**Four-wheel omnidirectional mobile base: product brief**

**Who needs it and why**
- Integrators and research groups carry instruments, shelves and arms through plants, yards and workshops. They want one battery-powered base that drives forwards, travels sideways and turns on the spot.

**Use**
- Payload 80 kg, at walking pace: at least 5 km/h.
- Ramps of 10° with full load.
- Starts over a 10 mm door sill from rest. One wheel on the sill must not lift another off the floor.
- Changes from forward to sideways travel within 1 s, standing and loaded.
- Runs 6 hours on mixed level floors. One person swaps the battery without tools; pack 15 kg at most.

**Size and mass**
- Drives forwards through a 600 mm opening and turns on the spot in a 1 m aisle.
- Payload face no higher than 400 mm.
- At least 80 mm clear under the body, loaded, on rough ground.
- At most 75 kg without payload.

**Interfaces**
- Payloads bolt to two fore-and-aft 8 mm T-slots, 230 mm between centres, at least 600 mm long.
- 48 V system with 1,800 W of motor power installed.
- Rear M12 L-coded socket with 48 V and CAN for the payload. It stays live after a stop.

**Safety and environment**
- The stop button brings the loaded base to rest within 0.5 m on the level, then removes motor power. It must stay put on a 10° ramp.
- IP54, 0 to 40 °C.

**Business**
- 300 a year.
- Selling price about €15,000, so parts and labour under €7,500.
- We are a sheet-metal and machining shop. Tooling money is €20,000 for the whole product, and two fitters do the assembly.

The designer's answer:

I size for the heaviest machine that the brief allows: 75 kg plus 80 kg is 155 kg, or 380 N on each wheel. For potholes I take three times that, 1,140 N.

**Wheels that go sideways and still cross a sill**

Mecanum wheels need only four motors, which suits the price. But sideways they roll on small rollers. A 40 mm roller meeting a 10 mm sill needs a push of 1.7 times its load, while a 200 mm wheel needs 0.48 times. So I take four plain 200 mm tyres and steer each one. The wheelbase is 494 mm and the track 364 mm, under a body of 720 × 500 mm with 70 mm corner radii.

The sill also sets the wheel torque. Climbing 10 mm from rest takes 380 N × 43.6 mm = 16.6 N m. The 10° ramp, with 3 % rolling drag, takes only 7.7 N m. A 350 W hub motor gives 4.7 N m at 705 rpm, so driving the tyre directly fails even on the ramp. A planetary stage fits beside the motor: sun 21, ring 93, with the planet carrier fixed to the axle. That is 4.43:1, which gives 4.7 × 4.43 × 0.96 = 20 N m at 159 rpm, or 6 km/h.

**Steering on the wheel's own centre**

I put each steering axis through the middle of the tyre's contact patch. Wheel load and thrust then have no lever on the steering, and only scrub remains: 0.8 × 380 N × 72 mm / 4 = 5.5 N m. A 100 W motor with 0.32 N m and a 51:1 strain wave reducer at 80 % gives 13 N m and about 350°/s. A quarter turn takes 0.26 s plus ramps. Four of these and four hub motors make the 1,800 W.

A worm or belt drive would be cheaper. But 51:1 takes two belt stages, and a worm wears into play, which lets the wheel wander. The T-slots fix the frame beams below them, and that leaves 54 mm from the steering axis to a beam's flange. A coaxial actuator of 52 mm radius fits, and its lid ends 10 mm under the deck. Its crossed roller bearing, 45 × 80 × 12 mm, takes the tilting moment from side forces at the floor.

The hollow shaft lets the motor cable through. Round the top of the motor the cable lies in a free coil of 47 mm radius, which winds to 39 or 59 mm at full lock. Steering is ±100°, with solid stops at 110°, so I need no slip ring.

**Keeping four tyres on the floor**

A stiff frame on four wheels lifts one of them at the first sill. One rocking axle would cure that with a single pivot, but my axle plates also tie the beams to the battery bay, and a rocking plate gives that up. I choose a short swing arm at each corner: 45 mm from pivot to axle, 90 mm from pivot to strut. The wheel gets 16 mm of travel and the strut 32 mm. At full travel the tyre still has 5 mm under the top plate.

Beside the wheels these arms are the lowest parts. A strut eye 21 mm below the axle would hang to 70 mm above the floor, 10 mm too low. So the eye sits only 6 mm below the axle, which takes 15 mm from the strut. The damper keeps its length, because it stands in a pocket 18 mm above the eye. The spring's seat stays 33 mm above the eye, clear of the arm's fork, so the spring is shorter: 16.5 coils of 2.3 mm wire keep the rate at 6.5 N/mm. At full travel it has 6 mm left before its coils meet, and sees about 930 MPa, which spring wire bears. The arm's underside rises from the axle to the pivot, so at any travel it stays at least 84.7 mm up, before the tyre gives. That costs some thickness at the arm's neck, 22 × 12 mm: the pothole load twists it with 1,140 N × 74 mm = 84 N m, about 110 MPa of shear, which 7075 bears.

The spring's 6.5 N/mm acts as 26 N/mm at the wheel. Empty, two diagonal wheels can take the whole 618 N, which is 155 N more each, or 6 mm each. So a 12 mm sill is the limit.

The axle carries the wheel overhung. At the arm's face the pothole load gives 1,140 N × 54 mm = 62 N m. Just inside the arm the hollow, flatted 16 mm section is also slotted for the cable. Its modulus there is about 215 mm³, so it sees up to 290 MPa. That calls for quenched and tempered 42CrMo4. The arm is 7075, the leg and top plate 6061.

**A body without a big mould**

A moulded shell of this size would take most of the tooling money. Instead the skin is one strip of 1.5 mm steel, rolled at four corners and welded to a 4 mm rim. The frame is laser-cut and bent 2 mm S355, with 6 mm axle plates, welded in a jig and drilled afterwards, so that weld distortion doesn't move the holes. The payload passes from rail through the 3 mm deck into a pad and a beam, so the deck is squeezed but not bent. Half the payload on one beam, at mid-span between the axles, is 392 N × 494 mm / 4 = 48 N m. On a 71 mm high channel that is about 9 MPa.

At 1,200 corners a year I turn and mill the corner pieces from bar and plate, with no casting patterns. Legs and arms are the same at all four corners; only the top plate has a mirrored version. Gears are hobbed or broached, then hardened. Two pieces need moulds: the tyre, cured onto its rim, and the rail's end cap. Flat gaskets are die-cut foam; the rail and the hinge seal need extrusion dies. The 364 mm acrylic front lens grows about 0.4 mm more than the steel for 20 °C, so it sits on 1 mm foam tape.

**Battery, power and stopping**

The pack is bought: lithium iron phosphate, 48 V, 24 Ah, 11 kg. It slides out sideways over the open hatch and plugs in blind. A turn-button holds it, so no tool is needed. Reducers, motors, bearings, encoders, contactor, converter and dampers are bought too.

A 50 A fuse and the contactor feed the four drivers. The payload socket and the 12 V converter hang on a separate switched bus, so they stay live after a stop. The drivers sit on an aluminium tray, which carries their heat to the axle plates.

On a stop the drivers brake over 0.5 s, then cross the wheels, and after one second the contactor drops. Relays then short the hub windings. So far I leave out friction brakes: four more units cost money, and the hubs have no length to spare.

**Building and servicing it**

The frame comes first, with runners, power parts and lower covers. The fitters build actuators and hubs as bench units. Actuators go in from above; brackets, then arms with their hubs, go on from below. Tray and harness follow, then shell, hatches, deck and rails, and the battery last. A wheel set comes off by one plug and two clipped pins. A worn tyre is changed with its rim.

**Check against the brief**

- Payload 80 kg: met by calculation for beam (9 of 355 MPa), axle (290 of about 750 MPa) and arm (110 of about 290 MPa in shear), the last two under the pothole load; pothole knocks to be tested.
- Speed: met, 6 km/h, with the common centre of gravity within the limits under Stopping; taller payloads go slower, so I must still ask the buyer how tall they get. Missed on a long descent with a full battery: there the controller holds the base to 1 m/s, which is 3.6 km/h. For 5 km/h the shunt regulator must become one that bears 264 N × 1.39 m/s = 367 W lasting.
- Ramp: met, 7.7 of 20 N m.
- Sill: the torque is met by calculation, 16.6 of 20 N m. Keeping all wheels down is to be tested: the 12 mm hold for a centred load and free-rolling wheels, but the climbing torque can put swing arms on their buffers. The wheel loads in that state have to be worked out first; if one falls to zero, the arms need more length from pivot to axle.
- Forwards to sideways in 1 s: met by calculation, 0.26 s at full speed and 0.51 s even if the ramps fill the whole turn; scrub takes 5.5 of 13 N m.
- Six hours: to be tested. 1,152 Wh allows 192 W on average; I expect about 150 W on level floors. The coils that hold the new wheel brakes open must live on the remaining 42 W.
- Battery swap: met, 11 kg and no tools.
- 600 mm opening: met, 500 mm with wheels straight. Turned sideways, the tyres stand out 32 mm on each side.
- 1 m aisle: met, the body sweeps 823 mm.
- Payload face: met, 340 mm.
- Clearance: not shown yet. With all springs at their stops the body's floor is 91 mm up, and the swing arms beside the wheels 84.7 mm. Each tyre then carries about 570 N and, as solid rubber of about 4 MPa, gives an estimated 4 mm, which leaves 80.7 mm under the arms. The tyre's give is to be measured; if it passes 4.7 mm, the arm's underside must move up.
- Mass: met, 63 kg, which leaves 12 kg for the four wheel brakes.
- T-slots: met, 670 mm long at 230 mm.
- 48 V, 1,800 W and live payload socket: met. The rear M12 L-coded socket carries 48 V and CAN, and its supply bypasses the contactor.
- Stopping: to be tested. With windings shorted only, I estimate 0.4 m from 6 km/h. Braking in 0.3 s would take 0.25 m, but needs a common centre of gravity below about 430 mm forwards and 320 mm sideways. The drivers therefore brake over 0.5 s, which takes 0.42 m and raises these limits to about 720 and 530 mm on the level. But if the supply fails on a floor with good grip, the shorted windings can brake at 0.8 g, which lowers them to about 310 and 230 mm. Any 80 kg payload on the 340 mm face passes the lower of these, and a speed cap to suit could cost it the 5 km/h. So the relays must short the windings through resistors, which together with the wheel brakes slow the base no harder than the 0.5 s stop. It then rolls further than 0.4 m, above all downhill; how far has to be tested. For taller payloads the controller must still cap the speed by a height entered at set-up, on the level and on ramps; the caps have to be worked out and tested, also with windings shorted.
- Staying put on the ramp: missed if the supply fails with the wheels straight. The loaded base then creeps at an estimated 0.07 m/s, which is the price of having no friction brakes. All four wheels must get spring-applied ones, each holding at least 264 N × 100 mm / 4 = 6.6 N m at the wheel; with only two, a tall payload can leave the uphill one too little grip. They cost money and hub length: only outward is there room, 18 mm to the body's side, and whether a brake fits there, and its two cores in the motor cable, must still be checked. After a normal stop the crossed wheels should hold it; to be tested.
- IP54 and 0 to 40 °C: to be tested.
- Cost, tooling and labour: not costed. Before release, parts and labour with the wheel brakes must be added up against €7,500, and tooling against €20,000. The rolled skin, shared corner pieces, two small moulds and bench-built units serve them.

Two more weak spots remain. Drive torque also turns the swing arms. Loaded, about 80 N of thrust per wheel (the payload's 196 N × 45 / 112) puts one pair on its rebound buffers, and rated thrust is 200 N. Hard starts and stops will feel stiff. And on a long descent with a full battery, the shunt regulator is rated for only 285 W lasting. So the controller then holds the base to 1 m/s, at which a 10° ramp gives 264 N × 1 m/s = 264 W. In the closed bay the regulator may bear less; that has to be tested.

The model that follows still lacks the wheel brakes, the relays' resistors, the stronger shunt regulator and the speed caps. I won't release it until all four are in.

design.py (build123d, millimetres) builds the pieces and their assembly, and ends with product, the parts list, where each made piece names the folder of its shop programs. Its other words: bodies: what moves as one, the first standing still; joins: how the copies of a body hold; joints: a tree, each at 0 in the pose drawn; stops: copies that meet at the end of a range; loops: pins that close a linkage; couples: gears, screws, belts and cables; followers: pushed along until they touch; rolls: how it runs on the floor; springs: their two ends; cables: drawn only; order: each copy with the way it comes from, and how far; show: about six seconds of the product at work; along: threaded on before the wire is fixed; slings: cloth or cord fast to two bodies; carries: the load of its use; yearly: how many are made in a year; spec: the ratings, loads, sizes and flows of such a product; drives: what moves each axis; tools: tool points with their payload. Part 1 of 4:

FILE: design.py
"""Four-wheel-steered mobile base, 720 x 500, with geared hub motors, strain wave steering and swing arms. The front is +x."""
from math import acos, atan2, cos, degrees, dist, hypot, pi, radians, sin, tan

from build123d import *


# ---------------------------------------------------------------- Main sizes
LENGTH, WIDTH, CORNER_R = 720, 500, 70
WHEELBASE, TRACK, WHEEL_D = 494, 364, 200
CLEARANCE, SKIN_BOTTOM, DECK_TOP = 107, 237, 324
AXLE_X, AXLE_Y, AXLE_Z = WHEELBASE / 2, TRACK / 2, WHEEL_D / 2
CORNERS = {"front right": (1, -1), "rear right": (-1, -1), "rear left": (-1, 1), "front left": (1, 1)}
SIDES = (-1, 1)

PITCH = {2.5: 0.45, 3: 0.5, 4: 0.7, 5: 0.8, 6: 1}
PASS = {2.5: 2.9, 3: 3.4, 4: 4.5, 5: 5.5, 6: 6.6}  # clearance holes
FLAT_HEAD = 2.24  # an ISO 10642 head, in thread diameters
CLINCH = {3: (4.2, 6.3, 1.5), 4: (5.4, 7.9, 2), 5: (6.4, 8.7, 2)}  # hole, body and height of a clinch nut
SEAT = 0.01  # a ball bearing's turning ring is pressed (k5, N7), and its standing ring slides by as much (g6, H7)
PILOT = 0.02  # the reducer's pilots, and bearing rings that slide on and are set in retaining compound
TIGHT = 0.04  # press fits
PLAY = 0.04  # running, sliding and glued fits
EDGE_BREAK = 0.3  # cut edges that a hand meets are chamfered, tumbled or brushed by so much, and drawn square
END_FLOAT = 0.2  # keeps a stack of turned lengths from loading a pair of bearings

# ---------------------------------------------------------------- Skin, deck and rails
SKIN_T, DECK_T, RIM_T, RIM_W = 1.5, 3, 4, 16
SKIN_TOP = DECK_TOP - DECK_T
GASKET_T, GASKET_GAP = 1.5, 1
RIM_TOP = SKIN_TOP - GASKET_GAP
FRAME_TOP = RIM_TOP - RIM_T
TAB_X, TAB_R, TAB_TIP = 138, 20, 191  # the skin runs down beside each hatch
SCREW_INSET, DECK_SIDE_X, DECK_END_Y = 8, 169, 74
_diagonal = (CORNER_R - SCREW_INSET) * cos(pi / 4) - CORNER_R
DECK_SCREWS = [(x, s * (WIDTH / 2 - SCREW_INSET)) for s in SIDES for x in (-DECK_SIDE_X, 0, DECK_SIDE_X)]
DECK_SCREWS += [(a * x, b * y) for a, b in CORNERS.values() for x, y in ((LENGTH / 2 - SCREW_INSET, DECK_END_Y), (LENGTH / 2 + _diagonal, WIDTH / 2 + _diagonal))]
RAIL_L, RAIL_W, RAIL_H, RAIL_Y, RAIL_SCREW_X = 670, 40, 16, 115, 135
RAIL_SLOT, RAIL_WALL, RAIL_FLOOR, RAIL_ACCESS = 8.2, 2, 2.5, 10  # T-slot 8, for M5 and M6 slot nuts
RAIL_SCREWS = [(a * RAIL_SCREW_X, b * RAIL_Y) for a, b in CORNERS.values()]
CAP_L, CAP_FLAT, CAP_TOE, CAP_BLADE, CAP_BLADE_T, CAP_GRIP, CAP_DRAIN = 16, 5, 2, 8, 1.5, 0.4, (18, 3)
CAP_DRAFT, CAP_SHUT_OFF = 1, 3  # degrees: outside, and in the hollow, whose open underside the mould shuts steel on steel
CAP_HOLLOW = RAIL_W / 2 - RAIL_WALL - 0.2 - CAP_BLADE_T
PAD_L, PAD_W, RAIL_SEAL_D = 620, 25, 9
BADGE_T, BADGE = 0.5, [(139, 246), (327, 246), (287, 285), (139, 285)]  # back from the middle, and height

# ---------------------------------------------------------------- Frame
# The holes that place the shell, rails, hatches and actuators are drilled in one jig after welding.
FRAME_T, AXLE_PLATE_T, COVER_T = 2, 6, 1.5
BAY_X, BAY_FLOOR_X, BAY_KNEE, BAY_Y, BAY_TOP = 132, 119, 158, 239, 245
BAY_SECTION = [(-BAY_X, BAY_TOP), (-BAY_X, BAY_KNEE), (-BAY_FLOOR_X, CLEARANCE), (BAY_FLOOR_X, CLEARANCE), (BAY_X, BAY_KNEE), (BAY_X, BAY_TOP)]
BAY_FLOOR = CLEARANCE + FRAME_T
BAY_VENT, VENT_D = (86, 178), 2.5  # a membrane covers it from inside
DOOR_Y, DOOR_X, DOOR_FOOT, DOOR_HEAD, DOOR_FLANGE = BAY_Y + FRAME_T, 106, 110, 248, 26
BULKHEAD_Y, BULKHEAD_TOP = 150, 243
BEAM_L, BEAM_Y, BEAM_W = 676, 98, 30
GROMMETS = [(s * x, z) for s in SIDES for x, z in ((35, 281), (278, 286))]
GROMMET_HOLE, GROMMET_BORE = 32, 26
LOOP_GRIP_X, LOOP_GRIP_Z, LOOP_GRIP_HOLE, LOOP_GRIP_BORES = 198, 299, 20, (2, -4)  # holds the fixed end of a corner's cable loop
BEAM_WINDOW = (118, 84, 36)  # place, length, height
AXLE_PLATE_W, AXLE_PLATE_Y, AXLE_TIE_W, AXLE_WINDOW_SIZE = 124, 238, 30, (50, 84)
AXLE_PLATE_Z = BAY_TOP - AXLE_PLATE_T
RIM_SCREWS = [(a * x, b * y) for a, b in CORNERS.values() for x, y in ((329, RAIL_Y), (90, 225))]
RIM_TAB = 22
COVER_Z, COVER_FOOT, COVER_SCREW_Z = AXLE_PLATE_Z - COVER_T, 192, 202
COVER_SCREW_Y = (-232, -46, 46, 232)
COVER_EDGE, COVER_PLAY, WIPER_W, WIPER_T, WIPER_BITE = BAY_X + 5, 2, 8.5, 1.5, 1.2
COVER_FLOOR_SCREWS = [(AXLE_X + 52, s * 45) for s in SIDES]

# ---------------------------------------------------------------- Hatches and battery
HATCH_X, HATCH_TOP, HATCH_SHOULDER, HATCH_GAP = 120, 310.5, 195.5, 1.2
HATCH_WIDE, HATCH_FOOT_X, HATCH_RETURN, HATCH_TOE = BAY_X + 2.5, BAY_FLOOR_X + 2.5, 22, 8
HINGE_L, HINGE_LEAF, HINGE_T, HINGE_R = 210, 24, 2, 3.5
HINGE_Y, HINGE_Z = WIDTH / 2 - SKIN_T - HINGE_R, BAY_FLOOR + HINGE_R
HINGE_SCREWS = [(x, 16) for x in (-70, 0, 70)]
HINGE_SEAL_L = 2 * DOOR_X - 0.2
HINGE_SEAL = [(4, -1.5), (11, -1.5), (11, 7.5), (-3.4, 7.5), (-3.4, 3.8), (4, 3.8)]  # inward and up from the hinge's pin
HATCH_INSIDE = WIDTH / 2 - SKIN_T
HATCH_ROOM = HATCH_INSIDE - DOOR_Y
CATCH_Z, CATCH_BODY, CATCH_FLANGE, CATCH_SCREW_X, CATCH_PUSH = 284, (16, 10, 28), (12, 2), 15, 1.25  # a push of so much lets it go
STRIKE_D, STRIKE_H = 4, 10.5
STAY_X, STAY_W, STAY_T, STAY_FRAME_Z, STAY_HATCH_Z, STAY_END = 100.5, 8, 1, 256, 236, 5
DOOR_SCREWS = [(s * x, z) for x, z in ((CATCH_SCREW_X, CATCH_Z), (STAY_X, STAY_FRAME_Z)) for s in SIDES]
HATCH_GASKET_T, HATCH_GASKET_W, HATCH_GASKET_TOP = 11, 12, 306  # soft foam, 4 kPa when squeezed by a third, as here
JAMB_X, JAMB_W, JAMB_FOOT = 129.5, 15, 197
BATTERY_W, BATTERY_L, BATTERY_H = 190, 380, 120
BATTERY_NOSE, LUG_Z, LUG_W, LUG_FLAT, LUG_RISE = 4, (105, 117), 22, 8, 1.5  # the latch climbs the lug's ramps, and presses the pack home
RUNNER_L, RUNNER_W, RUNNER_T, RUNNER_H, RUNNER_LIP, RUNNER_Y = 350, 33, 12, 20, 12.5, -43  # the battery passes over the open hatch's gasket
RUNNER_X = BATTERY_W / 2 + 0.5
RUNNER_RAMP, LIP_LEAD = (20, 8), (35, 10.5)  # lead-ins: length, and depth
RUNNER_SCREWS = [(-11, y) for y in (-140, 0, 140)]
BATTERY_Z, BATTERY_FRONT = BAY_FLOOR + RUNNER_T, -234.5
BATTERY_BACK = BATTERY_FRONT + BATTERY_L
BUFFERS, BUFFER_D, BUFFER_H = [(s * 70, 175) for s in SIDES], 10, 5  # the latched pack squeezes them by 0.5, with 80 N
FELT_X, FELT_SIZE = 60, (12, 120, 5)  # holds the pack down, squeezed by 1
LATCH_Z, LATCH_T, LATCH_W, LATCH_REACH = 258.5, 3, 20, 28
SKID_X, SKID_W = 22, 20
SKID = [(0, 138), (8, 138), (RUNNER_T, 148), (RUNNER_T, 236), (5.5, 246, 6), (5.5, 268), (0, 268)]  # in from the hatch, and height
SOCKET_W, SOCKET_H, SOCKET_NOSE, SOCKET_GAP = 44, 22, (40, 18, 10), 1
SOCKET, FUSE, CONTACTOR = (0, 150, 30), (55, 205, 30), (-55, 205, 27)  # on the bulkhead: x, z, half the screw pitch
BULKHEAD_SCREWS = [(x + s * half, z) for x, z, half in (SOCKET, FUSE, CONTACTOR) for s in SIDES]
FOOT_T = 4  # the feet of the bought power parts
SHUNT_Y, SHUNT_SIZE, SHUNT_THREAD = 183, (170, 50, 22), 8  # the shunt regulator, on the bay's floor behind the bulkhead
SHUNT_SCREWS = [(a * 75, b * 15) for a, b in CORNERS.values()]

# ---------------------------------------------------------------- Lights and rear panel
LIGHT_L, LIGHT_H, LIGHT_R, LIGHT_Z, LIGHT_RECESS = 360, 27, 6, 282.5, 1
TRIM_L, TRIM_H, TRIM_T, TRIM_NECK, TRIM_MIDDLE = 340, 9, 3, 74, 66
LENS_SIZE, LENS_T, REAR_LENS_T, LENS_POCKET = (LIGHT_L + 4, LIGHT_H + 13), 9, 8, (84, 16, 3.5)
LENS_TAPE_T = 1  # between the front lens and the skin
LENS_BACK = LENS_TAPE_T + LENS_T  # from the skin's inner face
LAMP_L, LAMP_W, LAMP_SCREW, LAMP_Y, LAMP_PLUG = 102, 20, 47, 118, 35
REAR_LIGHT_L, REAR_LIGHT_H, REAR_LIGHT_Z = 88, 10, 253
PANEL_L, PANEL_H, PANEL_Z, PANEL_WINDOW = 290, 44, 287, (262, 32)
PANEL_SCREWS = [(a * 139, b * 13) for a, b in CORNERS.values()]
FITTINGS = {"Main switch": (115, 22), "Stop button": (50, 16), "Accessory socket": (-50, 12), "Charge socket": (-115, 22)}  # y, thread
FITTING_DEPTH, FITTING_OUT, NUT_T = 26, 16, 4
FITTING_SEAL_T, FITTING_SEAT = 1, 0.8  # the rubber washer under each head, free and squeezed
PANEL_GASKET_T, PANEL_GAP = 0.75, 0.5

# ---------------------------------------------------------------- Electronics
TRAY_L, TRAY_W, TRAY_T, BOARD_T = 620, 190, 2, 1.6
TRAY_TOP = BAY_TOP + TRAY_T
TRAY_SCREWS = [(s * x, 0) for s in SIDES for x in (AXLE_X - 50, AXLE_X + 50)]
STANDOFF_D, STANDOFF_H = 4.2, 6
BOARD_Z = BAY_TOP + STANDOFF_H
DRIVER_L, DRIVER_W, DRIVER_X, DRIVER_Y, BRIDGES_X = 170, 84, 216, 46.5, 20
DRIVER_HOLES = [(x, s * 37.5) for x in (-80.5, -40.5, 80.5) for s in SIDES]
DRIVER_PLUGS = {name: (BRIDGES_X + x, y) for name, (x, y) in {"power": (0, 35), "bus": (0, -36), "wheel": (-36, 34), "steering": (36, 34), "home": (-42, -36), "encoders": (42, -36)}.items()}
CONTROL_L, CONTROL_W, CONTROL_X = 100, 80, 70
CONTROL_HOLES = [(a * 45, b * 35) for a, b in CORNERS.values()]
CONTROL_PLUGS = {"bus": (42, 12), "lamp": (30, 33), "battery": (-12, 33), "coil": (8, 33), "stop": (-15, -33), "host": (-1, -33), "supply": (14, -33), "radio": (30, 0)}
BLOCK_X, BLOCK_SCREW, BLOCK_SIZE = -30, 66, (44, 116, 38)
CONVERTER_X, CONVERTER_SCREW, CONVERTER_SIZE = -95, 43, (56, 72, 24)
RECEIVER_AT, RECEIVER_SIZE = (95, 66), (44, 26, 12)
POWER_SCREWS = [(x, s * y) for x, y in ((BLOCK_X, BLOCK_SCREW), (CONVERTER_X, CONVERTER_SCREW)) for s in SIDES]

# ---------------------------------------------------------------- Suspension
# A corner's own axes: u toward the robot's end, v toward its middle plane, both from the steering axis.
PLATE_TOP, PLATE_T, PLATE_OUTER = 231, 10, 37
PLATE_OUTLINE = [(-37, -PLATE_OUTER, 3), (30, -PLATE_OUTER, 12), (58, 33, 3), (58, 88, 4), (-55, 88, 3), (-55, 28, 3)]  # u, v, radius
PLATE_GROOVES = [(7, 6, -24, 48), (7, 8, 0, 26)]  # the cables' way, deeper at their bend: width, depth, from and to in v
WHEEL_SOCKET_V, WHEEL_SOCKET_SCREWS, WHEEL_SOCKET_T = 40, [(0, s * 10) for s in SIDES], 3  # the wheel is unplugged here
PLUG_D, PLUG_DROP, PLUG_NOSE, PLUG_FACE, PLUG_END = 12, 6.5, (9, 8), 14, 32  # along v from the socket's screws
LEAD_CLIP, LEAD_CLIP_REACH, LEAD_CLIP_T = (-14, -31.5), 5.5, 1.6  # holds the home switch's lead
STRUT_U, STRUT_V, STRUT_Z, STRUT_TOP = 45, 74, 94, PLATE_TOP - PLATE_T / 2
PIVOT_U, PIVOT_Z, PIVOT_D, PIN_D = -45, 112, 8, 6
LEG_T, LEG_OUTER, LEG_INNER, LEG_FLARE, LEG_KNEE, LEG_SLOT_TOP = 20, 50, 94, 30, 163, 127
LEG_SCREW_V = (42, 60, 78)
ARM_W, TONGUE_W, TONGUE_U, FORK_W, FORK_U, FORK_SLOT = 40, 22, -24, 30, 30, 9
ARM_TOP, ARM_PAD, PIVOT_R, EYE_R = 5.5, 20, 10, 9
CLAMP_T, CLAMP_GAP = 10.5, 1
CLAMP_SCREWS = [(a * 13.5, b * 13.5) for a, b in CORNERS.values()]
HUB_CABLE_D, HOME_LEAD_D, CABLE_SLOT, GROMMET_T = 6, 2.5, (14, 8), 6
EYE_T, EYE_BUSH, PIVOT_BUSH, BUSH_FLANGE = 8, 8, 10, 1
STRUT_L = STRUT_TOP - STRUT_Z
SPRING_D, SPRING_WIRE, SPRING_COILS, SPRING_FREE = 16, 2.3, 16.5, 89
SLEEVE_D, SLEEVE_NECK, DAMPER_SEAT, SPRING_SEAT, SLEEVE_TOP = 19, 12, 18, 33, 78  # up from the lower eye
DRAIN_D, DRAIN_DEPTH, DRAIN_Z = 4, 4.7, DAMPER_SEAT + 1.8  # lets water out of the sleeve, toward the leg
EYE_NECK, EYE_SEAT, EYE_SPIGOT = 16, 18, 23  # down from the upper pin
SPRING_L = STRUT_L - EYE_SEAT - SPRING_SEAT
SWING = 20  # the springs' preload just carries the empty robot, with the struts at full length
BUMPER_H = 6


def strut_stroke(swing):
    """How far the strut is shortened when the arm has swung up by so many degrees."""
    u, z, a = STRUT_U - PIVOT_U, STRUT_Z - PIVOT_Z, radians(swing)
    return STRUT_L - dist((u * cos(a) - z * sin(a), u * sin(a) + z * cos(a)), (u, STRUT_TOP - PIVOT_Z))


BUMP = strut_stroke(SWING)
DAMPER_D, DAMPER_TOP = 10, STRUT_L - EYE_SPIGOT - BUMPER_H - BUMP
SLEEVE = [(0, -8), (16, -8, 4), (16, SLEEVE_NECK), (SLEEVE_D, SLEEVE_NECK, 0.5), (SLEEVE_D, SLEEVE_TOP, 0.3), (SPRING_D + 1, SLEEVE_TOP, 0.3), (SPRING_D + 1, SPRING_SEAT),
          (DAMPER_D + 0.6, SPRING_SEAT), (DAMPER_D + 0.6, DAMPER_SEAT), (0, DAMPER_SEAT)]
STRUT_EYE = [(0, -EYE_SPIGOT), (10.6, -EYE_SPIGOT, 0.8), (10.6, -EYE_SEAT), (18, -EYE_SEAT, 0.3), (18, -EYE_NECK, 0.3), (14, -EYE_NECK), (14, 7, 3), (0, 7)]
PIVOT_PIN = (PIVOT_D, LEG_INNER - LEG_OUTER, 12, 5, 6)  # diameter, grip, head across and high, clip groove
STRUT_PIN = (PIN_D, FORK_W, 9, 4, 5)
CLIP_T = 0.7
SWITCH_SIZE, SWITCH_PITCH, SWITCH_U, SWITCH_Z = (27.8, 10.3, 15.9), (22.2, 10.3), -8.6, 220  # V-15 micro switch
SWITCH_HOLES = [(-s * SWITCH_PITCH[0] / 2, s * SWITCH_PITCH[1] / 2) for s in (1, -1)]
SWITCH_PLATE_T, SWITCH_PLATE_SCREW = 3, (-19.5, 6)
LEVER_ROOT, LEVER_SWING, ROLLER_D, STRIKER_H = (6, 8.4), 5, 4.8, 2.2  # the striker, a button head, presses the roller in by 1.5
STRIKER = (SWITCH_U + SWITCH_HOLES[0][0], -PLATE_OUTER - SWITCH_PLATE_T - SWITCH_SIZE[1] / 2)
STEER, STOP_R, STOP_PIN_ANGLE, STOP_SWING = 100, 58, 20, 117  # pin and screw heads meet at 110 degrees
STOP_PIN_L = 14  # pressed in flush with the plate's underside, it passes 2.5 under the cover
STOP_PIN, *STOP_SCREWS = [(STOP_R * sin(radians(a)), STOP_R * cos(radians(a))) for a in (STOP_PIN_ANGLE, STOP_PIN_ANGLE + STOP_SWING, STOP_PIN_ANGLE - STOP_SWING)]

# ---------------------------------------------------------------- Steering actuator: heights above the top plate
# Turned pieces are lists of corners: diameter, place along the axis and, where there is one, a chamfer or (negative) the radius of a blend.
STEER_RATIO = 51
FLANGE_D, FLANGE_SPIGOT, FLANGE_TOP, PLATE_BOLT_R, FLANGE_BOLT_R, DOWEL_R = 60, 24, 16, 19, 26, 26.5
BASE_FOOT, BASE_SEAT = AXLE_PLATE_Z - PLATE_TOP, BAY_TOP - PLATE_TOP
BASE_SPIGOT, BASE_D, BASE_T, BASE_BOLT_R, BASE_ORING = 78, 104, 7, 47.5, 81
RING_D, RING_BORE, RING_FOOT, RING_TOP, RING_BOLT_R = 80, 45, 23, 35, 37  # crossed roller bearing
HAT_TOP, CUP_D, GENERATOR_BORE, GENERATOR_Z = 37, 43, 19, (17, 24)
MOTOR_D, MOTOR_CASE, MOTOR_Z, MOTOR_TOP, HOUSING_FLANGE = 52, 68, (44.5, 55.5), 62, 42
MOTOR_LEAD_Z, CAP_BOLT_R, CAP_TOP, LID_T, ENCODER_Z, ENCODER_BOLT_R = 57.7, 30, 78, 2, 74.5, 21
ENCODER_SLOT = (4, 18, 69)  # lets the encoders' lead out under the cable loop: width, from what radius, floor
LEAD_D, LEAD_HOLE = 4, 6
ROTOR_BEARING, ROTOR_BEARING_Z, ROTOR_SEAT, SHAFT_TOP = (20, 32, 7), (34, 62), 22, 71  # 6804
TUBE_D, TUBE_BORE, TUBE_Z = 14, 12, (4, 74)
GLAND_Z, GLAND_BORES = (56, 64), (2, -3.3)  # seals the tube, and turns the cables with it
LOOP_R, LOOP_TOP, LOOP_PITCH, LOOP_ANGLES = 47, 85, 9, range(-45, -541, -45)  # the cables' slack loop round the motor; full lock winds it in to R39 or out to R59
STEER_SEAL = (FLANGE_D, 70, 7)
OUTPUT_FLANGE = [(TUBE_BORE, -2, 5), (FLANGE_SPIGOT - PLAY, -2, 0.5), (FLANGE_SPIGOT - PLAY, 0), (FLANGE_D, 0, 0.5), (FLANGE_D, FLANGE_TOP, 0.3), (46, FLANGE_TOP, 0.3),
                 (46, FLANGE_TOP - 2), (TUBE_D - TIGHT, FLANGE_TOP - 2, 0.5), (TUBE_D - TIGHT, TUBE_Z[0]), (TUBE_BORE, TUBE_Z[0])]
WIRE_TUBE = [(TUBE_BORE, TUBE_Z[0]), (TUBE_D, TUBE_Z[0], 0.3), (TUBE_D, TUBE_Z[1], 0.3), (TUBE_BORE, TUBE_Z[1], 0.3)]
STEERING_BASE = [(STEER_SEAL[1], BASE_FOOT, 0.5), (BASE_SPIGOT, BASE_FOOT, 0.8), (BASE_SPIGOT, BASE_SEAT), (BASE_D, BASE_SEAT, 0.5), (BASE_D, BASE_SEAT + BASE_T, 0.5), (85, BASE_SEAT + BASE_T),
                 (85, HAT_TOP + 2, 0.5), (RING_D, HAT_TOP + 2, 0.5), (RING_D, RING_FOOT), (67, RING_FOOT), (67, BASE_FOOT + STEER_SEAL[2]), (STEER_SEAL[1], BASE_FOOT + STEER_SEAL[2])]
MOTOR_HOUSING = [(29, 32), (38, 32, 0.5), (38, HAT_TOP), (RING_D - PILOT, HAT_TOP, 0.5), (RING_D - PILOT, HOUSING_FLANGE, 0.5), (MOTOR_CASE, HOUSING_FLANGE), (MOTOR_CASE, MOTOR_TOP, 0.5),
                 (MOTOR_D, MOTOR_TOP, 0.5), (MOTOR_D, MOTOR_Z[0]), (49, MOTOR_Z[0]), (49, 41), (ROTOR_BEARING[1] + SEAT, 41, 0.5), (ROTOR_BEARING[1] + SEAT, ROTOR_BEARING_Z[0]), (29, ROTOR_BEARING_Z[0])]
ROTOR_SHAFT = [(15, GENERATOR_Z[0], 0.5), (GENERATOR_BORE + 2 * SEAT, GENERATOR_Z[0], 0.5), (GENERATOR_BORE + 2 * SEAT, GENERATOR_Z[1]), (ROTOR_BEARING[0] + SEAT, GENERATOR_Z[1], 0.2), (ROTOR_BEARING[0] + SEAT, 41),
               (23.5, 41), (23.5, MOTOR_Z[0]), (ROTOR_SEAT - PLAY, MOTOR_Z[0]), (ROTOR_SEAT - PLAY, ROTOR_BEARING_Z[1], 0.3), (ROTOR_BEARING[0] + SEAT, ROTOR_BEARING_Z[1]), (ROTOR_BEARING[0] + SEAT, SHAFT_TOP, 0.5), (15, SHAFT_TOP)]
MOTOR_CAP = [(ROTOR_BEARING[1] + SEAT, MOTOR_TOP - 2, 0.5), (MOTOR_D - PLAY, MOTOR_TOP - 2, 0.5), (MOTOR_D - PLAY, MOTOR_TOP), (MOTOR_CASE, MOTOR_TOP, 0.5), (MOTOR_CASE, CAP_TOP, 0.5), (52, CAP_TOP, 0.5),
             (52, ENCODER_Z), (29, ENCODER_Z), (29, ROTOR_BEARING_Z[1] + ROTOR_BEARING[2] + END_FLOAT), (ROTOR_BEARING[1] + SEAT, ROTOR_BEARING_Z[1] + ROTOR_BEARING[2] + END_FLOAT)]

# ---------------------------------------------------------------- Hub motor: places along the axle, from the tyre's middle inward
TYRE_W, TREAD_PITCHES, GROOVE_W, GROOVE_DEPTH = 72, 24, 1.8, 3
TREAD_SEGMENTS = 4  # the grooves' walls stand along the draw of their mould segment
HUB_D, RIM_HALF, RIM_BORE, HUB_BOLT_R = 130, 32, 110, 59.5
RIB_D, RIB_W, RIB_Z = 156, 4, (-19, 0, 19)
CONE_D, FACE_D, FACE_Z, BOSS_D, BOSS_Z, SPIGOT_Z, ORING_Z = 110, 92, 44, 44, 50, 26 + END_FLOAT, 29
MODULE, SUN_TEETH, PLANET_TEETH, RING_TEETH, BACKLASH = 1, 21, 36, 93, 0.06
PLANET_R, GEAR_Z, SUN_SEAT, SUN_BORE = MODULE * (SUN_TEETH + PLANET_TEETH) / 2, (-26, -14), 21.6, 13.6
SPLINE_BORE, SPLINE_GAPS = 19.2, dict(dedendum=1.0, addendum=0.33, thinner=-0.1)  # the sun's teeth, turned down, are its spline in the rotor disc
RING_DOWEL_R, RING_DOWEL_DEPTH, RING_DOWEL_HOLE = 50.8, 5, 3.2  # three dowels take the ring gear's torque into the outer cover; the two slide into the rim as one, at any angle
KEY_W, KEY_L, KEY_Z, KEY_FLOOR, KEYWAY_TOP = 5, 10, 14.5, 6, 11.3  # DIN 6885 A 5x5x10, between axle and stator carrier
OUTER_BEARING, OUTER_BEARING_Z = (10, 30, 9), -46  # 6200
INNER_BEARING, INNER_BEARING_Z = (17, 35, 10), 35  # 6003
HUB_ROTOR_BEARING, HUB_ROTOR_BEARING_Z = (15, 28, 7), (-6, 1)  # 6902
PLANET_BEARING, PLANET_BEARING_Z = (8, 22, 7), -25  # 608
AXLE_SEAL = (INNER_BEARING[0], 28, 5)
HEX_AF, CARRIER_Z, CARRIER_D, PLANET_PIN_SEAT = 11, (-37, -35, -27), 72, 8.03
AXLE_D, AXLE_FLAT, AXLE_BORE, AXLE_END, STATOR_SEAT, WINDOW_Z = 16, ARM_TOP + CLAMP_GAP, 8.5, 99, 18, 27.5
AXLE_WINDOW = (WINDOW_Z - CABLE_SLOT[0] / 2, WINDOW_Z + CABLE_SLOT[0] / 2)
STATOR_D, STATOR_BORE, STATOR_Z, STATOR_WEB = 93, 56, (-1, 18), (13, 20)
MAGNET_RING_D, MAGNET_RING_BORE, MAGNET_RING_Z, DISC_Z, DISC_HUB = 106, 100, (-11, 20), (-13, -11, -8), 34
ARM_Z = (STRUT_V - ARM_W / 2, STRUT_V + ARM_W / 2)
HUB_AXLE = [(0, OUTER_BEARING_Z), (OUTER_BEARING[0] - SEAT, OUTER_BEARING_Z, 0.5), (OUTER_BEARING[0] - SEAT, CARRIER_Z[0]), (13, CARRIER_Z[0], 0.5), (13, HUB_ROTOR_BEARING_Z[0]),
            (HUB_ROTOR_BEARING[0] - PILOT, HUB_ROTOR_BEARING_Z[0], 0.5), (HUB_ROTOR_BEARING[0] - PILOT, 8), (STATOR_SEAT + TIGHT, 8, 0.5), (STATOR_SEAT + TIGHT, STATOR_WEB[1]), (22, STATOR_WEB[1]),
            (22, INNER_BEARING_Z), (INNER_BEARING[0] - SEAT, INNER_BEARING_Z), (INNER_BEARING[0] - SEAT, ARM_Z[0], 0.2), (AXLE_D - PLAY / 2, ARM_Z[0]), (AXLE_D - PLAY / 2, ARM_Z[1], 0.5), (12, ARM_Z[1]),
            (12, AXLE_END, 0.5), (AXLE_BORE, AXLE_END), (AXLE_BORE, AXLE_WINDOW[0]), (0, AXLE_WINDOW[0])]
STATOR_CARRIER = [(48, STATOR_Z[0]), (STATOR_BORE - PLAY, STATOR_Z[0], 0.5), (STATOR_BORE - PLAY, STATOR_Z[1]), (STATOR_BORE + 4, STATOR_Z[1]), (STATOR_BORE + 4, STATOR_WEB[1], 0.3),
                  (STATOR_SEAT, STATOR_WEB[1], 0.5), (STATOR_SEAT, STATOR_WEB[0]), (48, STATOR_WEB[0])]
ROTOR_DISC = [(SPLINE_BORE, DISC_Z[0], 0.5), (MAGNET_RING_D, DISC_Z[0], 0.3), (MAGNET_RING_D, DISC_Z[1]), (MAGNET_RING_BORE - PLAY, DISC_Z[1]), (MAGNET_RING_BORE - PLAY, DISC_Z[2], 0.5), (DISC_HUB, DISC_Z[2]),
              (DISC_HUB, 8, 0.5), (HUB_ROTOR_BEARING[1] - SEAT, 8, 0.5), (HUB_ROTOR_BEARING[1] - SEAT, HUB_ROTOR_BEARING_Z[0]), (24, HUB_ROTOR_BEARING_Z[0]), (24, -7), (SPLINE_BORE, -7)]
SUN = [(SUN_BORE, GEAR_Z[0]), (MODULE * (SUN_TEETH + 2), GEAR_Z[0]), (MODULE * (SUN_TEETH + 2), DISC_Z[0]), (SUN_SEAT - PLAY, DISC_Z[0]), (SUN_SEAT - PLAY, -7, 0.5), (SUN_BORE, -7)]
PLANET = [(PLANET_BEARING[1] - SEAT, PLANET_BEARING_Z, 0.5), (MODULE * (PLANET_TEETH + 2), PLANET_BEARING_Z), (MODULE * (PLANET_TEETH + 2), GEAR_Z[1] - 1), (18, GEAR_Z[1] - 1),
          (18, PLANET_BEARING_Z + PLANET_BEARING[2]), (PLANET_BEARING[1] - SEAT, PLANET_BEARING_Z + PLANET_BEARING[2])]
RING_GEAR = [(MODULE * (RING_TEETH - 2), GEAR_Z[0]), (RIM_BORE - PLAY, GEAR_Z[0], 0.5), (RIM_BORE - PLAY, GEAR_Z[1], 0.5), (MODULE * (RING_TEETH - 2), GEAR_Z[1])]
PLANET_CARRIER = [(HEX_AF - 0.2, CARRIER_Z[0]), (16, CARRIER_Z[0]), (16, CARRIER_Z[1]), (CARRIER_D, CARRIER_Z[1], 0.5), (CARRIER_D, CARRIER_Z[2], 0.5), (HEX_AF - 0.2, CARRIER_Z[2])]
PLANET_PIN = [(0, CARRIER_Z[1]), (PLANET_PIN_SEAT, CARRIER_Z[1], 0.5), (PLANET_PIN_SEAT, CARRIER_Z[2]), (11, CARRIER_Z[2]), (11, PLANET_BEARING_Z), (PLANET_BEARING[0] - PILOT, PLANET_BEARING_Z),
              (PLANET_BEARING[0] - PILOT, PLANET_BEARING_Z + PLANET_BEARING[2], 0.5), (0, PLANET_BEARING_Z + PLANET_BEARING[2])]
RIBS = [corner for z in RIB_Z for corner in ((HUB_D, z - RIB_W / 2), (RIB_D, z - RIB_W / 2), (RIB_D, z + RIB_W / 2), (HUB_D, z + RIB_W / 2))]
RIM = [(RIM_BORE, -RIM_HALF, 0.8), (HUB_D, -RIM_HALF), *RIBS, (HUB_D, RIM_HALF), (RIM_BORE, RIM_HALF, 0.8), (RIM_BORE, SPIGOT_Z - 0.5), (RIM_BORE - 2, SPIGOT_Z - 0.5), (RIM_BORE - 2, GEAR_Z[1]), (RIM_BORE, GEAR_Z[1])]
COVER_GROOVE = (RIM_BORE - 3.1, ORING_Z - 1.4, ORING_Z + 1.4)  # for a 2 mm cord
_spigot, (_groove, _near, _far) = RIM_BORE - PLAY, COVER_GROOVE
COVER_OUTSIDE = [(_spigot, SPIGOT_Z, 0.5), (_spigot, _near), (_groove, _near), (_groove, _far), (_spigot, _far), (_spigot, RIM_HALF), (HUB_D - 0.6, RIM_HALF),
                 (HUB_D - 0.6, TYRE_W / 2, 0.5), (CONE_D, TYRE_W / 2, -1.2), (FACE_D, FACE_Z, -2), (BOSS_D, FACE_Z, -4), (BOSS_D, BOSS_Z, -0.8)]
OUTER_COVER = [(92, SPIGOT_Z), *COVER_OUTSIDE, (0, BOSS_Z), (0, 1 - OUTER_BEARING_Z), (24, 1 - OUTER_BEARING_Z), (24, END_FLOAT - OUTER_BEARING_Z), (OUTER_BEARING[1] - SEAT, END_FLOAT - OUTER_BEARING_Z),
               (OUTER_BEARING[1] - SEAT, -OUTER_BEARING_Z - OUTER_BEARING[2], 0.5), (92, -OUTER_BEARING_Z - OUTER_BEARING[2], 2)]
INNER_COVER = [(100, SPIGOT_Z), *COVER_OUTSIDE, (AXLE_SEAL[1], BOSS_Z, 0.5), (AXLE_SEAL[1], INNER_BEARING_Z + INNER_BEARING[2]), (INNER_BEARING[1] - SEAT, INNER_BEARING_Z + INNER_BEARING[2]),
               (INNER_BEARING[1] - SEAT, INNER_BEARING_Z, 0.5), (100, INNER_BEARING_Z)]
TYRE_CROWN, TYRE_SHOULDER, TYRE_WALL = (27, 97), ((31.5, 94.8), (33.8, 90.3)), (35.5, 80)  # across, radius
# One pitch of half the tread, as arcs through three points (round the tyre, across it); the other half is the same, turned round.
TREAD = [((19, -24), (4, -9), (-21, -2.5)), ((6, -23), (3.5, -17), (-0.5, -12.5)), ((4.5, -8.5), (6, -6), (8.5, -4.5)), ((-1, -13), (-3, -14.2), (-5.5, -14.5))]


# ================================================================ Sketches and features that many pieces share
def circle_of(radius, count, start=0):
    return [(radius * cos(radians(start + 360 * k / count)), radius * sin(radians(start + 360 * k / count))) for k in range(count)]


def toward(a, b, length):
    return tuple(p + (q - p) * length / dist(a, b) for p, q in zip(a, b))


def half_section(corners):
    """Radius and height of each point of a turned profile, with its chamfers cut; a blend keeps its radius."""
    points, out = [(c[0] / 2, c[1]) for c in corners], []
    for k, (point, (_, _, *edge)) in enumerate(zip(points, corners)):
        if edge and edge[0] > 0:
            out += [toward(point, neighbour, edge[0]) for neighbour in (points[k - 1], points[(k + 1) % len(points)])]
        else:
            out.append((*point, *[-radius for radius in edge]))
    return out


def profile(corners):
    return rounded(half_section(corners), Plane.XZ)


def rounded(corners, plane=Plane.XY):
    """A polygon; a corner's third number is its radius."""
    with BuildSketch(plane) as sketch:
        with BuildLine():
            Polyline([c[:2] for c in corners], close=True)
        make_face()
        for x, y, radius in (c for c in corners if len(c) > 2):
            fillet(sketch.vertices().sort_by_distance((x, y, 0))[0], radius)
    return sketch.sketch


def mirrored(half):
    """The corners of a polygon that is symmetric about its upright axis, from its right half."""
    return [*half, *[(-c[0], *c[1:]) for c in reversed(half)]]


def inset(points, t):
    """The line that runs t to the left of a line of points."""
    ways = [atan2(b[1] - a[1], b[0] - a[0]) for a, b in zip(points, points[1:])]
    out = []
    for (x, y), a, b in zip(points, [ways[0], *ways], [*ways, ways[-1]]):
        k = t / (1 + cos(b - a))
        out.append((x - k * (sin(a) + sin(b)), y + k * (cos(a) + cos(b))))
    return out


def bent(points, t, plane):
    """The section of a sheet whose outer face runs through the points, bent to the left at an inner radius of one thickness."""
    inner = inset(points, t)
    return rounded([points[0], *[(*p, 2 * t) for p in points[1:-1]], points[-1], inner[-1], *[(*p, t) for p in inner[-2:0:-1]], inner[0]], plane)


def plan(inside, z=0, wall=None):
    """The body's outline from above, drawn in by so much; with a wall, a ring."""
    with BuildSketch(Plane.XY.offset(z)) as sketch:
        RectangleRounded(LENGTH - 2 * inside, WIDTH - 2 * inside, CORNER_R - inside)
        if wall:
            RectangleRounded(LENGTH - 2 * (inside + wall), WIDTH - 2 * (inside + wall), CORNER_R - inside - wall, mode=Mode.SUBTRACT)
    return sketch.sketch


def level(z):
    return Plane.XY.offset(z)


def underside(z):
    return Plane(origin=(0, 0, z), x_dir=(1, 0, 0), z_dir=(0, 0, -1))


def drill(face, points, d, depth):
    with Locations(face), Locations(*points):
        Cylinder(d / 2, depth, align=(Align.CENTER, Align.CENTER, Align.MAX), mode=Mode.SUBTRACT)


def tap(face, points, m, depth):
    """Blind threads, drilled three pitches deeper."""
    drill(face, points, m, depth)
    drill(face, points, m - PITCH[m], depth + 3 * PITCH[m])


def countersink(face, points, m, depth, hole=None):
    """Holes for ISO 10642 heads."""
    drill(face, points, hole or PASS[m], depth)
    with Locations(face), Locations(*points):
        Cone(m / 2, FLAT_HEAD * m / 2, 0.62 * m, align=(Align.CENTER, Align.CENTER, Align.MAX), mode=Mode.SUBTRACT)


def ring(outside, bore, low, high, mode=Mode.ADD):
    revolve(profile([(bore, low), (outside, low), (outside, high), (bore, high)]), Axis.Z, mode=mode)


def block(x, y, z, mode=Mode.ADD):
    """A box from x[0] to x[1], and so on; one number is a width about the middle."""
    spans = [(-s / 2, s / 2) if isinstance(s, (int, float)) else sorted(s) for s in (x, y, z)]
    with Locations(tuple((a + b) / 2 for a, b in spans)):
        Box(*(b - a for a, b in spans), mode=mode)


def tooth_flanks(teeth, root, tip, thinner):
    """For each tooth of an involute wheel, its two flanks as points from root to tip and back. A tooth stands on +x."""
    pitch_r, angle = MODULE * teeth / 2, radians(20)
    base = pitch_r * cos(angle)

    def half_angle(r):
        a = acos(min(base / r, 1))
        return (pi * MODULE / 2 - thinner) / (2 * pitch_r) + tan(angle) - angle - tan(a) + a

    low = max(root, base)
    radii = [root] * (root < base) + [low, pitch_r, tip]
    polar = lambda r, a: (r * cos(a), r * sin(a))
    return [([polar(r, 2 * pi * k / teeth - half_angle(r)) for r in radii], [polar(r, 2 * pi * k / teeth + half_angle(r)) for r in radii[::-1]]) for k in range(teeth)]


def gear(teeth, z, dedendum=1.25, addendum=1.0, thinner=BACKLASH):
    root, tip = MODULE * (teeth / 2 - dedendum), MODULE * (teeth / 2 + addendum)
    flanks = tooth_flanks(teeth, root, tip, thinner)
    with BuildSketch(level(z)) as sketch:
        with BuildLine():
            edges = []
            for (up, down), (following, _) in zip(flanks, flanks[1:] + flanks[:1]):
                edges += [Edge.make_line(a, b) for a, b in ((up[0], up[-3]), (up[-1], down[0]), (down[2], down[-1]), (down[-1], following[0])) if a != b]
                edges += [Edge.make_three_point_arc(*up[-3:]), Edge.make_three_point_arc(*down[:3])]
            add(edges)
        make_face()
    return sketch.sketch


# ================================================================ Frame
def make_bay():
    with BuildPart() as bay:
        extrude(bent(BAY_SECTION, FRAME_T, Plane.XZ), BAY_Y, both=True)
        floor = [(s * (RUNNER_X + x), RUNNER_Y + y) for s in SIDES for x, y in RUNNER_SCREWS] + [(x, s * (HINGE_Y - y)) for s in SIDES for x, y in HINGE_SCREWS]
        floor += [(x, SHUNT_Y + y) for x, y in SHUNT_SCREWS]
        countersink(underside(CLEARANCE), [(x, -y) for x, y in floor], 3, FRAME_T)
        drill(Plane.YZ.offset(BAY_X), [(y, COVER_SCREW_Z) for y in COVER_SCREW_Y], CLINCH[4][0], 2 * BAY_X)
        drill(Plane.YZ.offset(BAY_X), [BAY_VENT], VENT_D, FRAME_T)
    return bay.part


def make_bulkhead():
    """Carries the battery's socket, the fuses and the contactor."""
    inner = inset(BAY_SECTION, FRAME_T)
    with BuildPart() as bulkhead:
        extrude(rounded(mirrored([(*inner[3], 4), (*inner[4], 4), (inner[5][0], BULKHEAD_TOP)]), Plane.XZ), FRAME_T, dir=(0, 1, 0))
        with BuildSketch(Plane.XZ):
            with Locations(SOCKET[:2]):
                RectangleRounded(SOCKET_W + 1, SOCKET_H + 1, 1)
        extrude(amount=-FRAME_T, mode=Mode.SUBTRACT)
        drill(Plane.XZ, BULKHEAD_SCREWS, CLINCH[4][0], FRAME_T)
    return bulkhead.part


def make_door_frame():
    """Closes an end of the bay, gives the hatch's gasket a land and carries the deck rim."""
    foot = BAY_FLOOR_X - 1.5
    with BuildPart() as frame:
        extrude(bent([(DOOR_FLANGE, FRAME_TOP), (0, FRAME_TOP), (0, DOOR_FOOT)], FRAME_T, Plane.YZ), BAY_X, both=True)
        extrude(rounded(mirrored([(DOOR_X, DOOR_FOOT), (DOOR_X, DOOR_HEAD, 3)]), Plane.XZ), FRAME_T, dir=(0, 1, 0), mode=Mode.SUBTRACT)
        for s in SIDES:
            extrude(rounded([(s * foot, DOOR_FOOT), (s * BAY_X, DOOR_FOOT), (s * BAY_X, BAY_KNEE)], Plane.XZ), FRAME_T, dir=(0, 1, 0), mode=Mode.SUBTRACT)
        block(CATCH_BODY[0] + 0.6, (0, FRAME_T), [CATCH_Z + s * (CATCH_BODY[1] / 2 + 0.3) for s in SIDES], Mode.SUBTRACT)
        drill(Plane.XZ, DOOR_SCREWS, CLINCH[3][0], FRAME_T)
        drill(Plane.XZ, [(0, LATCH_Z)], 5.2, FRAME_T)
        drill(level(FRAME_TOP), [(x, DOOR_Y - y) for x, y in RIM_SCREWS if y > BEAM_Y + BEAM_W], CLINCH[4][0], FRAME_T)
    return frame.part


def make_beam():
    """A channel under each rail."""
    with BuildPart() as beam:
        extrude(bent([(BEAM_W, FRAME_TOP), (0, FRAME_TOP), (0, BAY_TOP), (BEAM_W, BAY_TOP)], FRAME_T, Plane.YZ), BEAM_L / 2, both=True)
        drill(Plane.XZ, GROMMETS, GROMMET_HOLE, FRAME_T)
        drill(Plane.XZ, [(s * LOOP_GRIP_X, LOOP_GRIP_Z) for s in SIDES], LOOP_GRIP_HOLE, FRAME_T)
        with BuildSketch(Plane.XZ):
            with Locations(*[(s * BEAM_WINDOW[0], (FRAME_TOP + BAY_TOP) / 2) for s in SIDES]):
                SlotOverall(*BEAM_WINDOW[1:])
        extrude(amount=-FRAME_T, mode=Mode.SUBTRACT)
        drill(level(FRAME_TOP), [(x, y - BEAM_Y) for x, y in RAIL_SCREWS if y > 0], CLINCH[5][0], FRAME_T)
        drill(level(FRAME_TOP), [(x, y - BEAM_Y) for x, y in RIM_SCREWS if y == RAIL_Y], CLINCH[4][0], FRAME_T)
    return beam.part


def both_corners(points):
    """Points given as u and v, at the left and right corner of one end, from the middle of the axle plate."""
    return [(u, s * (AXLE_Y - v)) for s in SIDES for u, v in points]


def make_axle_plate():
    """Carries two steering actuators; three ties reach to the bay's wall."""
    half, wall = AXLE_PLATE_W / 2, BAY_X - AXLE_X
    with BuildPart() as plate:
        with BuildSketch():
            RectangleRounded(AXLE_PLATE_W + 6, 2 * AXLE_PLATE_Y, 20)
            with Locations(*[((wall - half) / 2, y) for y in (-AXLE_Y, 0, AXLE_Y)]):
                Rectangle(-wall - half, AXLE_TIE_W)
            with Locations(*both_corners([(0, 0)])):
                Circle(BASE_SPIGOT / 2 + 0.2, mode=Mode.SUBTRACT)
            with Locations(*[(0, s * 48) for s in SIDES]):
                RectangleRounded(*AXLE_WINDOW_SIZE, 12, mode=Mode.SUBTRACT)
        extrude(amount=AXLE_PLATE_T)
        top = level(AXLE_PLATE_T)
        drill(top, both_corners([(u, v) for v, u in circle_of(BASE_BOLT_R, 6)] + STOP_SCREWS), 5, AXLE_PLATE_T)
        drill(top, both_corners([STRIKER]) + [(x - AXLE_X, y) for x, y in COVER_FLOOR_SCREWS + TRAY_SCREWS if x > 0], 4, AXLE_PLATE_T)
    return plate.part


def make_lower_cover():
    with BuildPart() as cover:
        extrude(plan(SKIN_T + COVER_PLAY, COVER_Z), COVER_T)
        block((-LENGTH, COVER_EDGE), WIDTH, (COVER_Z, AXLE_PLATE_Z), Mode.SUBTRACT)
        extrude(bent([(COVER_EDGE, AXLE_PLATE_Z), (BAY_X, AXLE_PLATE_Z), (BAY_X, COVER_FOOT)], COVER_T, Plane.XZ), BAY_Y, both=True)
        for s in SIDES:  # room for the hatch's flanges
            extrude(rounded([(s * BAY_Y, COVER_FOOT + 5), (s * BAY_Y, COVER_FOOT), (s * (BAY_Y - 14), COVER_FOOT), (s * (BAY_Y - 10), COVER_FOOT + 4)], Plane.YZ.offset(BAY_X)), COVER_T, dir=(1, 0, 0), mode=Mode.SUBTRACT)
        top = Plane(origin=(AXLE_X, 0, AXLE_PLATE_Z))
        drill(top, both_corners([(0, 0)]), FLANGE_D + 4, COVER_T)
        drill(top, both_corners(STOP_SCREWS), PASS[5], COVER_T)
        drill(top, both_corners([STRIKER]) + [(x - AXLE_X, y) for x, y in COVER_FLOOR_SCREWS], PASS[4], COVER_T)
        drill(Plane.YZ.offset(BAY_X + COVER_T), [(y, COVER_SCREW_Z) for y in COVER_SCREW_Y], PASS[4], COVER_T)
    return cover.part


def make_wiper():
    """A rubber lip on the lower cover's rim, which presses on the skin; drawn at its free size."""
    with BuildPart() as wiper:
        extrude(plan(SKIN_T - WIPER_BITE, 0, WIPER_W), WIPER_T)
        block((-LENGTH, COVER_EDGE), WIDTH, (0, WIPER_T), Mode.SUBTRACT)
    return wiper.part

# ================================================================ Skin, deck and rails
def make_skin():
    """One strip, rolled at four corners; its seam at the rear is welded, ground flush and not drawn."""
    edge, shoulder = HATCH_X + HATCH_GAP, HATCH_SHOULDER + HATCH_GAP
    with BuildPart() as skin:
        extrude(plan(0, TAB_TIP, SKIN_T), SKIN_TOP - TAB_TIP)
        for s in SIDES:
            extrude(rounded([(s * TAB_X, 0), (s * LENGTH, 0), (s * LENGTH, SKIN_BOTTOM), (s * TAB_X, SKIN_BOTTOM, TAB_R)], Plane.XZ), WIDTH, both=True, mode=Mode.SUBTRACT)
        opening = [(HATCH_WIDE + HATCH_GAP, 0), (HATCH_WIDE + HATCH_GAP, shoulder), (edge, shoulder), (edge, HATCH_TOP + HATCH_GAP, 1 + HATCH_GAP)]
        extrude(rounded(mirrored(opening), Plane.XZ), WIDTH, both=True, mode=Mode.SUBTRACT)
        with BuildSketch(Plane.YZ.offset(LENGTH / 2)):
            with Locations((0, LIGHT_Z)):
                RectangleRounded(LIGHT_L - 1, LIGHT_H, LIGHT_R)
        extrude(amount=-SKIN_T, mode=Mode.SUBTRACT)
        rear = Plane.YZ.offset(SKIN_T - LENGTH / 2)
        with BuildSketch(rear):
            with Locations((0, PANEL_Z)):
                RectangleRounded(*PANEL_WINDOW, 4)
            with Locations(*[(s * LAMP_Y, REAR_LIGHT_Z) for s in SIDES]):
                RectangleRounded(REAR_LIGHT_L + 0.6, REAR_LIGHT_H + 0.6, 3.3)
        extrude(amount=-SKIN_T, mode=Mode.SUBTRACT)
        drill(rear, [(y, PANEL_Z + z) for y, z in PANEL_SCREWS], CLINCH[3][0], SKIN_T)
    return skin.part


def make_deck_rim():
    """Welded into the skin; takes the deck's screws and stands on the frame by eight tabs."""
    with BuildPart() as rim:
        extrude(plan(SKIN_T, 0, RIM_W), RIM_T)
        with BuildSketch():
            for x, y in RIM_SCREWS:
                with Locations((x, y)):
                    at_end = abs(y) == RAIL_Y
                    with Locations((7 * x / abs(x), 0) if at_end else (0, 5 * y / abs(y))):
                        RectangleRounded(*((34, RIM_TAB) if at_end else (RIM_TAB, 28)), 4)
        extrude(amount=RIM_T)
        drill(level(RIM_T), DECK_SCREWS, 4, RIM_T)
        countersink(level(RIM_T), RIM_SCREWS, 4, RIM_T, hole=4.8)
    return rim.part


def make_deck_gasket():
    """Drawn at its free thickness."""
    with BuildPart() as gasket:
        extrude(plan(SKIN_T + 0.5, 0, RIM_W - 2), GASKET_T)
        drill(level(GASKET_T), DECK_SCREWS, 8.4, GASKET_T)
    return gasket.part


def make_deck():
    with BuildPart() as deck:
        extrude(plan(0), DECK_T)
        countersink(level(DECK_T), DECK_SCREWS, 4, DECK_T, hole=4.8)
        drill(level(DECK_T), RAIL_SCREWS, RAIL_SEAL_D + 0.8, DECK_T)
    return deck.part


def rail_section():
    half, wall, mouth = RAIL_W / 2, RAIL_WALL, RAIL_SLOT / 2
    outline = [(half, 0, 0.8), (half, RAIL_H, 0.8), (mouth, RAIL_H, 0.5), (mouth, 12, 0.5), (6.2, 12, 0.5), (6.2, RAIL_H - wall, 0.5), (10, RAIL_H - wall, 0.5), (10, 9, 1), (6.5, RAIL_FLOOR, 1)]
    void = [(half - wall, wall, 0.5), (half - wall, RAIL_H - wall, 0.5), (12, RAIL_H - wall, 0.5), (12, 8.5, 2), (8.5, wall, 0.5)]
    with BuildSketch() as sketch:
        add(rounded(mirrored(outline)))
        for s in SIDES:
            add(rounded([(s * y, z, r) for y, z, r in void]), mode=Mode.SUBTRACT)
    return sketch.sketch


def make_rail():
    with BuildPart() as rail:
        extrude(Plane.YZ * rail_section(), RAIL_L / 2, both=True)
        screws = [(s * RAIL_SCREW_X, 0) for s in SIDES]
        drill(level(RAIL_H), screws, RAIL_ACCESS, RAIL_H - RAIL_FLOOR - 1)
        drill(level(RAIL_H), screws, PASS[5], RAIL_H)
    return rail.part


def drafted(width, low, high, draft):
    """A tapered bar of the cap's length along x."""
    with BuildPart() as bar:
        with BuildSketch(Plane.YZ):
            with Locations((0, (low + high) / 2)):
                Rectangle(width, high - low)
        extrude(amount=CAP_L, taper=draft)
    return bar.part


def cap_wedge():
    with BuildPart() as wedge:
        add(drafted(RAIL_W, 0, RAIL_H, CAP_DRAFT))
        extrude(rounded([(CAP_L, CAP_TOE), (CAP_L, RAIL_H), (CAP_FLAT, RAIL_H)], Plane.XZ), RAIL_W, both=True, mode=Mode.SUBTRACT)
    return wedge.part


def cap_room():
    """The cap's hollow and its drain; both run out through the underside."""
    with BuildPart() as room:
        add(drafted(2 * CAP_HOLLOW, -2, RAIL_H - 2, CAP_SHUT_OFF))
        extrude(rounded([(0, -2), (CAP_L - 2.4, -2), (CAP_L - 2.4, CAP_TOE), (CAP_FLAT - 2.4, RAIL_H), (0, RAIL_H)], Plane.XZ), RAIL_W, both=True, mode=Mode.INTERSECT)
        fillet([e for e in room.edges() if e.center().X > 0.1 and e.center().Z > -1], 0.6)
        add(drafted(CAP_DRAIN[0], -2, CAP_DRAIN[1], CAP_SHUT_OFF))
    return room.part


def make_rail_cap():
    """A hollow wedge; two blades grip in the rail's side chambers."""
    with BuildPart() as cap:
        add(cap_wedge())
        add(cap_room(), mode=Mode.SUBTRACT)
        with BuildSketch(Plane.YZ):
            with Locations(*[(s * (CAP_HOLLOW + CAP_BLADE_T / 2), RAIL_H / 2) for s in SIDES]):
                Rectangle(CAP_BLADE_T, RAIL_H - 2 * RAIL_WALL + CAP_GRIP)
        extrude(amount=-CAP_BLADE, taper=0.6)
        chamfer(cap.edges().group_by(Axis.X)[0].filter_by(Axis.Y), 0.8)
    return cap.part


def make_rail_pad():
    """Takes the payload from the deck to a beam."""
    with BuildPart() as pad:
        block(PAD_L, PAD_W, (0, SKIN_TOP - FRAME_TOP))
        drill(level(SKIN_TOP - FRAME_TOP), [(s * RAIL_SCREW_X, 0) for s in SIDES], PASS[5], SKIN_TOP - FRAME_TOP)
    return pad.part


def make_right_badge():
    """The blank name plate; its tip follows the body's corner."""
    with BuildPart() as badge:
        body = extrude(plan(0, SKIN_BOTTOM), SKIN_TOP - SKIN_BOTTOM, mode=Mode.PRIVATE).shell()
        outline = extrude(rounded([(-x, z, 3) for x, z in BADGE], Plane.XZ), WIDTH, dir=(0, -1, 0), mode=Mode.PRIVATE)
        add(Solid.thicken(Shell((body & outline).faces()), -BADGE_T))
    return badge.part


def make_left_badge():
    with BuildPart() as badge:
        add(mirror(make_right_badge(), Plane.XZ, mode=Mode.PRIVATE))
    return badge.part


# ================================================================ Hatches and battery
def make_hatch():
    """Its outer face lies on y = 0; below the shoulder, return flanges wrap the bay's ends."""
    r = 2 * SKIN_T
    foot, knee, shoulder = inset([(HATCH_FOOT_X, CLEARANCE), (HATCH_WIDE, BAY_KNEE), (HATCH_WIDE, HATCH_SHOULDER)], r)
    foot = (foot[0] - (foot[1] - CLEARANCE) * (knee[0] - foot[0]) / (knee[1] - foot[1]), CLEARANCE)
    with BuildPart() as hatch:
        extrude(rounded(mirrored([foot, knee, shoulder, (HATCH_X, HATCH_SHOULDER), (HATCH_X, HATCH_TOP, 1)]), Plane.XZ), SKIN_T, dir=(0, 1, 0))
        flanges = (toward(foot, knee, 1), toward(knee, foot, 0.8), HATCH_TOE, 0), (toward(knee, shoulder, 0.8), shoulder, HATCH_RETURN, 3.5)
        for a, b, first_depth, cut_back in flanges:
            along, length = Vector(b[0] - a[0], 0, b[1] - a[1]).normalized(), dist(a, b)
            out = Vector(along.Z, 0, -along.X)
            start = Vector(a[0], 0, a[1])
            extrude(bent([(-1, 0), (r, 0), (r, r + 1)], SKIN_T, Plane(start, x_dir=out, z_dir=along)), length, dir=along)
            leg = [(0, r + 1), (length, r + 1), (length - cut_back, HATCH_RETURN), (0, first_depth)]
            extrude(rounded(leg, Plane(start + out * r, x_dir=along, z_dir=-out)), SKIN_T, dir=-out)
        split(bisect_by=Plane.YZ)
        mirror(about=Plane.YZ)
    return hatch.part


def make_hatch_gasket():
    """Drawn at its free thickness."""
    x, w, foot = HINGE_L / 2 + 0.5, HATCH_GASKET_W, CLEARANCE + 0.5
    with BuildPart() as gasket:
        half = [(x, HATCH_GASKET_TOP - w, 3), (x, foot), (x + w, foot), (x + w, HATCH_GASKET_TOP, 5)]
        extrude(rounded(mirrored(half), Plane.XZ), HATCH_GASKET_T, dir=(0, -1, 0))
    return gasket.part


def make_jamb_seal():
    """Shuts the gap between a door frame and the skin; drawn at its free thickness."""
    with BuildPart() as seal:
        with BuildSketch(Plane.XZ):
            with Locations((0, (JAMB_FOOT + FRAME_TOP) / 2)):
                RectangleRounded(JAMB_W, FRAME_TOP - JAMB_FOOT, 1)
        extrude(amount=-HATCH_GASKET_T)
    return seal.part
